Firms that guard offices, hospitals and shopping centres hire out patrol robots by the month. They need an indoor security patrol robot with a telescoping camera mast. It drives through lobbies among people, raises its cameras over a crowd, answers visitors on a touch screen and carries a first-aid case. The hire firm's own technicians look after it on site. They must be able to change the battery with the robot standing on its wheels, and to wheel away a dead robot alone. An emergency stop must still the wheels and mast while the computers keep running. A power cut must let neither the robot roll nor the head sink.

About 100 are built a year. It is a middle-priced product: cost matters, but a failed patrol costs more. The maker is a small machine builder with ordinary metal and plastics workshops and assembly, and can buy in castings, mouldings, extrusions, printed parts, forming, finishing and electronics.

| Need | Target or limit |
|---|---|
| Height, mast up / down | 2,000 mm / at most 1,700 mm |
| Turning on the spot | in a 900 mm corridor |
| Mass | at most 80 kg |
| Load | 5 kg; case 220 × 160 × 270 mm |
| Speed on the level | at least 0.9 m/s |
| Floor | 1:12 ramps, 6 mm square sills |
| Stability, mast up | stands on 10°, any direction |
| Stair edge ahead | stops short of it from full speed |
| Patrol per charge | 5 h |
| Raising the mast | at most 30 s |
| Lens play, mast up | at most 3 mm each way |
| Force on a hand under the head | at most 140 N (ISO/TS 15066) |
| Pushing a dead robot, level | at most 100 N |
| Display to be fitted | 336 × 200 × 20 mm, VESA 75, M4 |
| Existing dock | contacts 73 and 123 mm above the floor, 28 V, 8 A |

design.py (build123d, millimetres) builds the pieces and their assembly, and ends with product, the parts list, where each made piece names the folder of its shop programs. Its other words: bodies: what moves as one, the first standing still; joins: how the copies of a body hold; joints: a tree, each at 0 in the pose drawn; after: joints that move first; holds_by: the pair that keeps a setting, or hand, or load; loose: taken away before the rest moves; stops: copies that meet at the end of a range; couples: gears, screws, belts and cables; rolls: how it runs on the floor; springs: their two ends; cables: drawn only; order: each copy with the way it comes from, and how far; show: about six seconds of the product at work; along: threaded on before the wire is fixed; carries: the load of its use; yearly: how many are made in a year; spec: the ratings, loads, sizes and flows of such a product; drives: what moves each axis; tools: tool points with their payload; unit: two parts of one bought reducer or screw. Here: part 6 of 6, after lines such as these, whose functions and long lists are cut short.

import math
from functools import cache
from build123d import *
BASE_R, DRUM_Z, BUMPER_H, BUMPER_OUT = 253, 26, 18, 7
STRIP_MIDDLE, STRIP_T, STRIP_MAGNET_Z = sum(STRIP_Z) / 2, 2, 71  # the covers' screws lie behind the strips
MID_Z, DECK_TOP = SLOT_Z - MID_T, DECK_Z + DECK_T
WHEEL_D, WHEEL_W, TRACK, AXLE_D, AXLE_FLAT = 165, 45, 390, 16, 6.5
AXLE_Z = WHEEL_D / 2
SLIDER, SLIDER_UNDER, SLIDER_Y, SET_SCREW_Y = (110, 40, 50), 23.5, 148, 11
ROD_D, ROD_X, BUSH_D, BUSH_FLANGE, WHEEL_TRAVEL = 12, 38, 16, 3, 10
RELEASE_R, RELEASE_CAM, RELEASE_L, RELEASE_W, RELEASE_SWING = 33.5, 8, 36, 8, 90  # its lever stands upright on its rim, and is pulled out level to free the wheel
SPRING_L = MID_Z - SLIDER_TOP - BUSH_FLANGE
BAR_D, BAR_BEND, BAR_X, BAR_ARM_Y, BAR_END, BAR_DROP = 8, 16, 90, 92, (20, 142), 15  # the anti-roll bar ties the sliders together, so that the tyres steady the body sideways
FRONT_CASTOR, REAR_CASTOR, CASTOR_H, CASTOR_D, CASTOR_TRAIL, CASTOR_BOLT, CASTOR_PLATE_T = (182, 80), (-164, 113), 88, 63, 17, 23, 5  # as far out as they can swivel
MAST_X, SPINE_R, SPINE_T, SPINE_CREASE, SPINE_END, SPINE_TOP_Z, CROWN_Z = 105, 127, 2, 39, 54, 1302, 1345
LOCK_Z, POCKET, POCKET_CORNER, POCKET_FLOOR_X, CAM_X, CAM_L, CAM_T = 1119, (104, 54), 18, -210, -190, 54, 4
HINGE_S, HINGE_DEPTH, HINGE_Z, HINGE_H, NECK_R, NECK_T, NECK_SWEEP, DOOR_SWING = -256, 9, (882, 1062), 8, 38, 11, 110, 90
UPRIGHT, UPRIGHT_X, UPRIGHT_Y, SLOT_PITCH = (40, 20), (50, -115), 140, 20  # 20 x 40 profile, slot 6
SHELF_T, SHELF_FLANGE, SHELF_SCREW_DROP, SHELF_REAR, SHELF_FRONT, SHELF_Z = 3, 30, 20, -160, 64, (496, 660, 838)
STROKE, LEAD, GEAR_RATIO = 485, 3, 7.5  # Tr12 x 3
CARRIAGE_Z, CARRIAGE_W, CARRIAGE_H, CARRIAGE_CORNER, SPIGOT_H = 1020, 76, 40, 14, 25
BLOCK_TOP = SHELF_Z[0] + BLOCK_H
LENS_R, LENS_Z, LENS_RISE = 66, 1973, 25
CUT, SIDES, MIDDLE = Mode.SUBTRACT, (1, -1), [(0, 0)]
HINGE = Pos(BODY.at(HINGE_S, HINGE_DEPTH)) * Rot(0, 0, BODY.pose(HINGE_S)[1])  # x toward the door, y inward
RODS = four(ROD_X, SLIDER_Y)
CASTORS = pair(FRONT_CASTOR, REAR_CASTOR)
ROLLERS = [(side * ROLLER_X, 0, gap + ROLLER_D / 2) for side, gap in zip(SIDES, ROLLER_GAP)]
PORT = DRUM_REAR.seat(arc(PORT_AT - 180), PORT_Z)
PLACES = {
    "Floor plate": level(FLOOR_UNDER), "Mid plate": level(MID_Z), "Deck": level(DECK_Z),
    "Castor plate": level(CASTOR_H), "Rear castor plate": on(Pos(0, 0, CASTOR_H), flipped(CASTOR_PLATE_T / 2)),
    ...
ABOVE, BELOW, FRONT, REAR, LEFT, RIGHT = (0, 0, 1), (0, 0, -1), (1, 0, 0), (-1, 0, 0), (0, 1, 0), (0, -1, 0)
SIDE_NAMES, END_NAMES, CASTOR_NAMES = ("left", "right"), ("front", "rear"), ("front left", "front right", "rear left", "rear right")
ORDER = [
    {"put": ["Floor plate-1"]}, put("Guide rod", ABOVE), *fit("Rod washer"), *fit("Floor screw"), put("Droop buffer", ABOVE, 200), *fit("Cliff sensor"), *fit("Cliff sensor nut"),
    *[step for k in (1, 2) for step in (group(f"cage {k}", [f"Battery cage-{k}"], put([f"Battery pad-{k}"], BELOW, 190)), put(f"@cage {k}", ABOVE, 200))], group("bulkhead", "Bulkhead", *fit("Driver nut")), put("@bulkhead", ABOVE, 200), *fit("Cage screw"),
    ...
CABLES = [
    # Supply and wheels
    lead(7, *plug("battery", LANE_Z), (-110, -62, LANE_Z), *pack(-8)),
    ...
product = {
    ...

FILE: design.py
    "joints": [
        {"name": "mast", "type": "slide", "on": "frame", "moves": "mast", "at": [MAST_X, 0, CARRIAGE_Z], "axis": ABOVE, "range": [-STROKE, 0]},
        {"name": "spindle", "type": "hinge", "on": "frame", "moves": "spindle", "at": [MAST_X, 0, BLOCK_TOP], "axis": ABOVE},
        *[joint for name, side in zip(SIDE_NAMES, SIDES) for joint in (
            {"name": f"{name} suspension", "type": "slide", "on": "frame", "moves": f"{name} slider", "at": [0, side * SLIDER_Y, AXLE_Z], "axis": ABOVE, "range": [-WHEEL_TRAVEL, WHEEL_TRAVEL], "holds_by": "load"},
            {"name": f"{name} wheel", "type": "hinge", "on": f"{name} slider", "moves": f"{name} wheel", "at": [0, side * TRACK / 2, AXLE_Z], "axis": LEFT})],
        *[joint for name, (x, y) in zip(CASTOR_NAMES, CASTORS) for joint in (
            {"name": f"{name} swivel", "type": "hinge", "on": "frame", "moves": f"{name} fork", "at": [x, y, CASTOR_H - 10], "axis": ABOVE},
            {"name": f"{name} castor", "type": "hinge", "on": f"{name} fork", "moves": f"{name} castor", "at": [x - CASTOR_TRAIL, y, CASTOR_D / 2], "axis": LEFT})],
        *[{"name": f"{name} roller", "type": "hinge", "on": "frame", "moves": f"{name} roller", "at": list(axle), "axis": LEFT} for name, axle in zip(END_NAMES, ROLLERS)],
        {"name": "door", "type": "hinge", "on": "frame", "moves": "door", "at": [*tuple(HINGE.position)[:2], HINGE_Z[0]], "axis": BELOW, "range": [0, DOOR_SWING], "after": {"lock": 90}, "holds_by": "hand"},
        {"name": "lock", "type": "hinge", "on": "door", "moves": "lock", "at": [POCKET_FLOOR_X, 0, LOCK_Z], "axis": FRONT, "range": [0, 90], "holds_by": ["Lock body-1", "Lock knob-1"]},
        *[joint for k, (name, side) in enumerate(zip(SIDE_NAMES, SIDES), 1) for joint in (  # a stopped or dead robot is wheeled away with both strips off and both levers out
            {"name": f"{name} strip", "type": "slide", "on": "frame", "moves": f"{name} strip", "at": [0, side * BASE_R, STRIP_MIDDLE], "axis": (0, side, 0), "range": [0, 60], "loose": True},
            {"name": f"{name} release", "type": "hinge", "on": f"{name} slider", "moves": f"{name} release", "at": list(PLACES["Release lever"][k - 1].position), "axis": (-side, 0, 0), "range": [0, RELEASE_SWING],
             "after": {f"{name} strip": 60}, "holds_by": [f"Wheel brake-{k}", f"Release lever-{k}"]})],
        {"name": "flap", "type": "slide", "on": "frame", "moves": "flap", "at": list(PORT.position), "axis": list(Plane(PORT).z_dir), "range": [0, 40], "loose": True},  # held by magnets
    ],
    "couples": [{"follows": "spindle", "drive": "mast", "ratio": -360 / LEAD, "between": ["Lead screw-1", "Lead nut-1"], "unit": True}],
    "stops": [
        {"joint": "mast", "at": 0, "between": ["Carriage-1", "Stop buffer-1"]}, {"joint": "mast", "at": -STROKE, "between": ["Carriage-1", "Mast buffer-1"]},
        *[stop for k, name in enumerate(SIDE_NAMES, 1) for stop in (
            {"joint": f"{name} suspension", "at": WHEEL_TRAVEL, "between": [f"Slider-{k}", f"Bump stop-{k}"]}, {"joint": f"{name} suspension", "at": -WHEEL_TRAVEL, "between": [f"Slider-{k}", f"Droop buffer-{k}"]})],
        {"joint": "door", "at": 0, "between": ["Door-1", "Door stop-1"]}, {"joint": "door", "at": DOOR_SWING, "between": ["Hinge arm-1", "Hinge block-1"]},
    ],
    "springs": [{"copy": f"Wheel spring-{k + 1}", "from": ["frame", [x, y, MID_Z]], "to": [f"{SIDE_NAMES[k % 2]} slider", [x, y, MID_Z - SPRING_L]]} for k, (x, y) in enumerate(RODS)]
    + [{"copy": "Roll bar-1", **{end: [f"{name} slider", [BAR_END[0], side * BAR_END[1], AXLE_Z - BAR_DROP]] for end, name, side in zip(("from", "to"), SIDE_NAMES, SIDES)}}],
    "drives": [
        # The board allows 0.53 A upward: 0.18 N m on a 3 mm lead, 35% efficient, gives 130 N. Freeing the screw from a stall at that force takes 0.05 N m.
        # Downward it allows 0.32 A, 78 N: should the lift-off switch fail to stop it, that and the head's weight are 116 N, under the 140 N of ISO/TS 15066 for a hand.
        {"joint": "mast", "by": ["Gearmotor-1", "Gearmotor shaft-1"], "rated": 100, "peak": 130, "speed": 20, "brake": False},
        *[{"joint": f"{name} wheel", "by": [f"Hub motor stator-{k}", f"Hub motor rotor-{k}"], "rated": 5, "peak": 12, "speed": 695, "brake": True} for k, name in enumerate(SIDE_NAMES, 1)],
    ],
    "rolls": {"along": FRONT, "wheels": [*([f"{name} wheel", f"Tyre-{k}"] for k, name in enumerate(SIDE_NAMES, 1)), *([f"{name} castor", f"Castor wheel-{k}"] for k, name in enumerate(CASTOR_NAMES, 1))]},
    "tools": [{"on": "Camera carrier-1", "at": [MAST_X, 0, LENS_Z], "payload_kg": 0}, {"on": "Bin floor-1", "at": [UPRIGHT_X[1], 0, SHELF_Z[2] + 80], "payload_kg": 5}],
    "carries": [{"on": ["Bin floor-1"], "newtons": 50}],
    "cables": CABLES,
    "order": ORDER,
    "show": [
        {"move": {"mast": -STROKE}, "seconds": 1.4}, {"move": {"roll": 600}, "seconds": 1.3}, {"move": {"roll": 0}, "seconds": 1}, {"light": True, "seconds": 0.3}, {"move": {"mast": 0}, "seconds": 1.4},
        {"move": {"lock": 90}, "seconds": 0.3}, {"move": {"door": 80}, "seconds": 0.7}, {"move": {"door": 0}, "seconds": 0.6}, {"move": {"lock": 0}, "seconds": 0.3},
    ],
    "spec": {"size": [None, None, 2000], "grams": 70000, "volts": 25.6, "watts": 130, "run_hours": 5, "mates": [["Display-1", "VESA 75"]]},
}
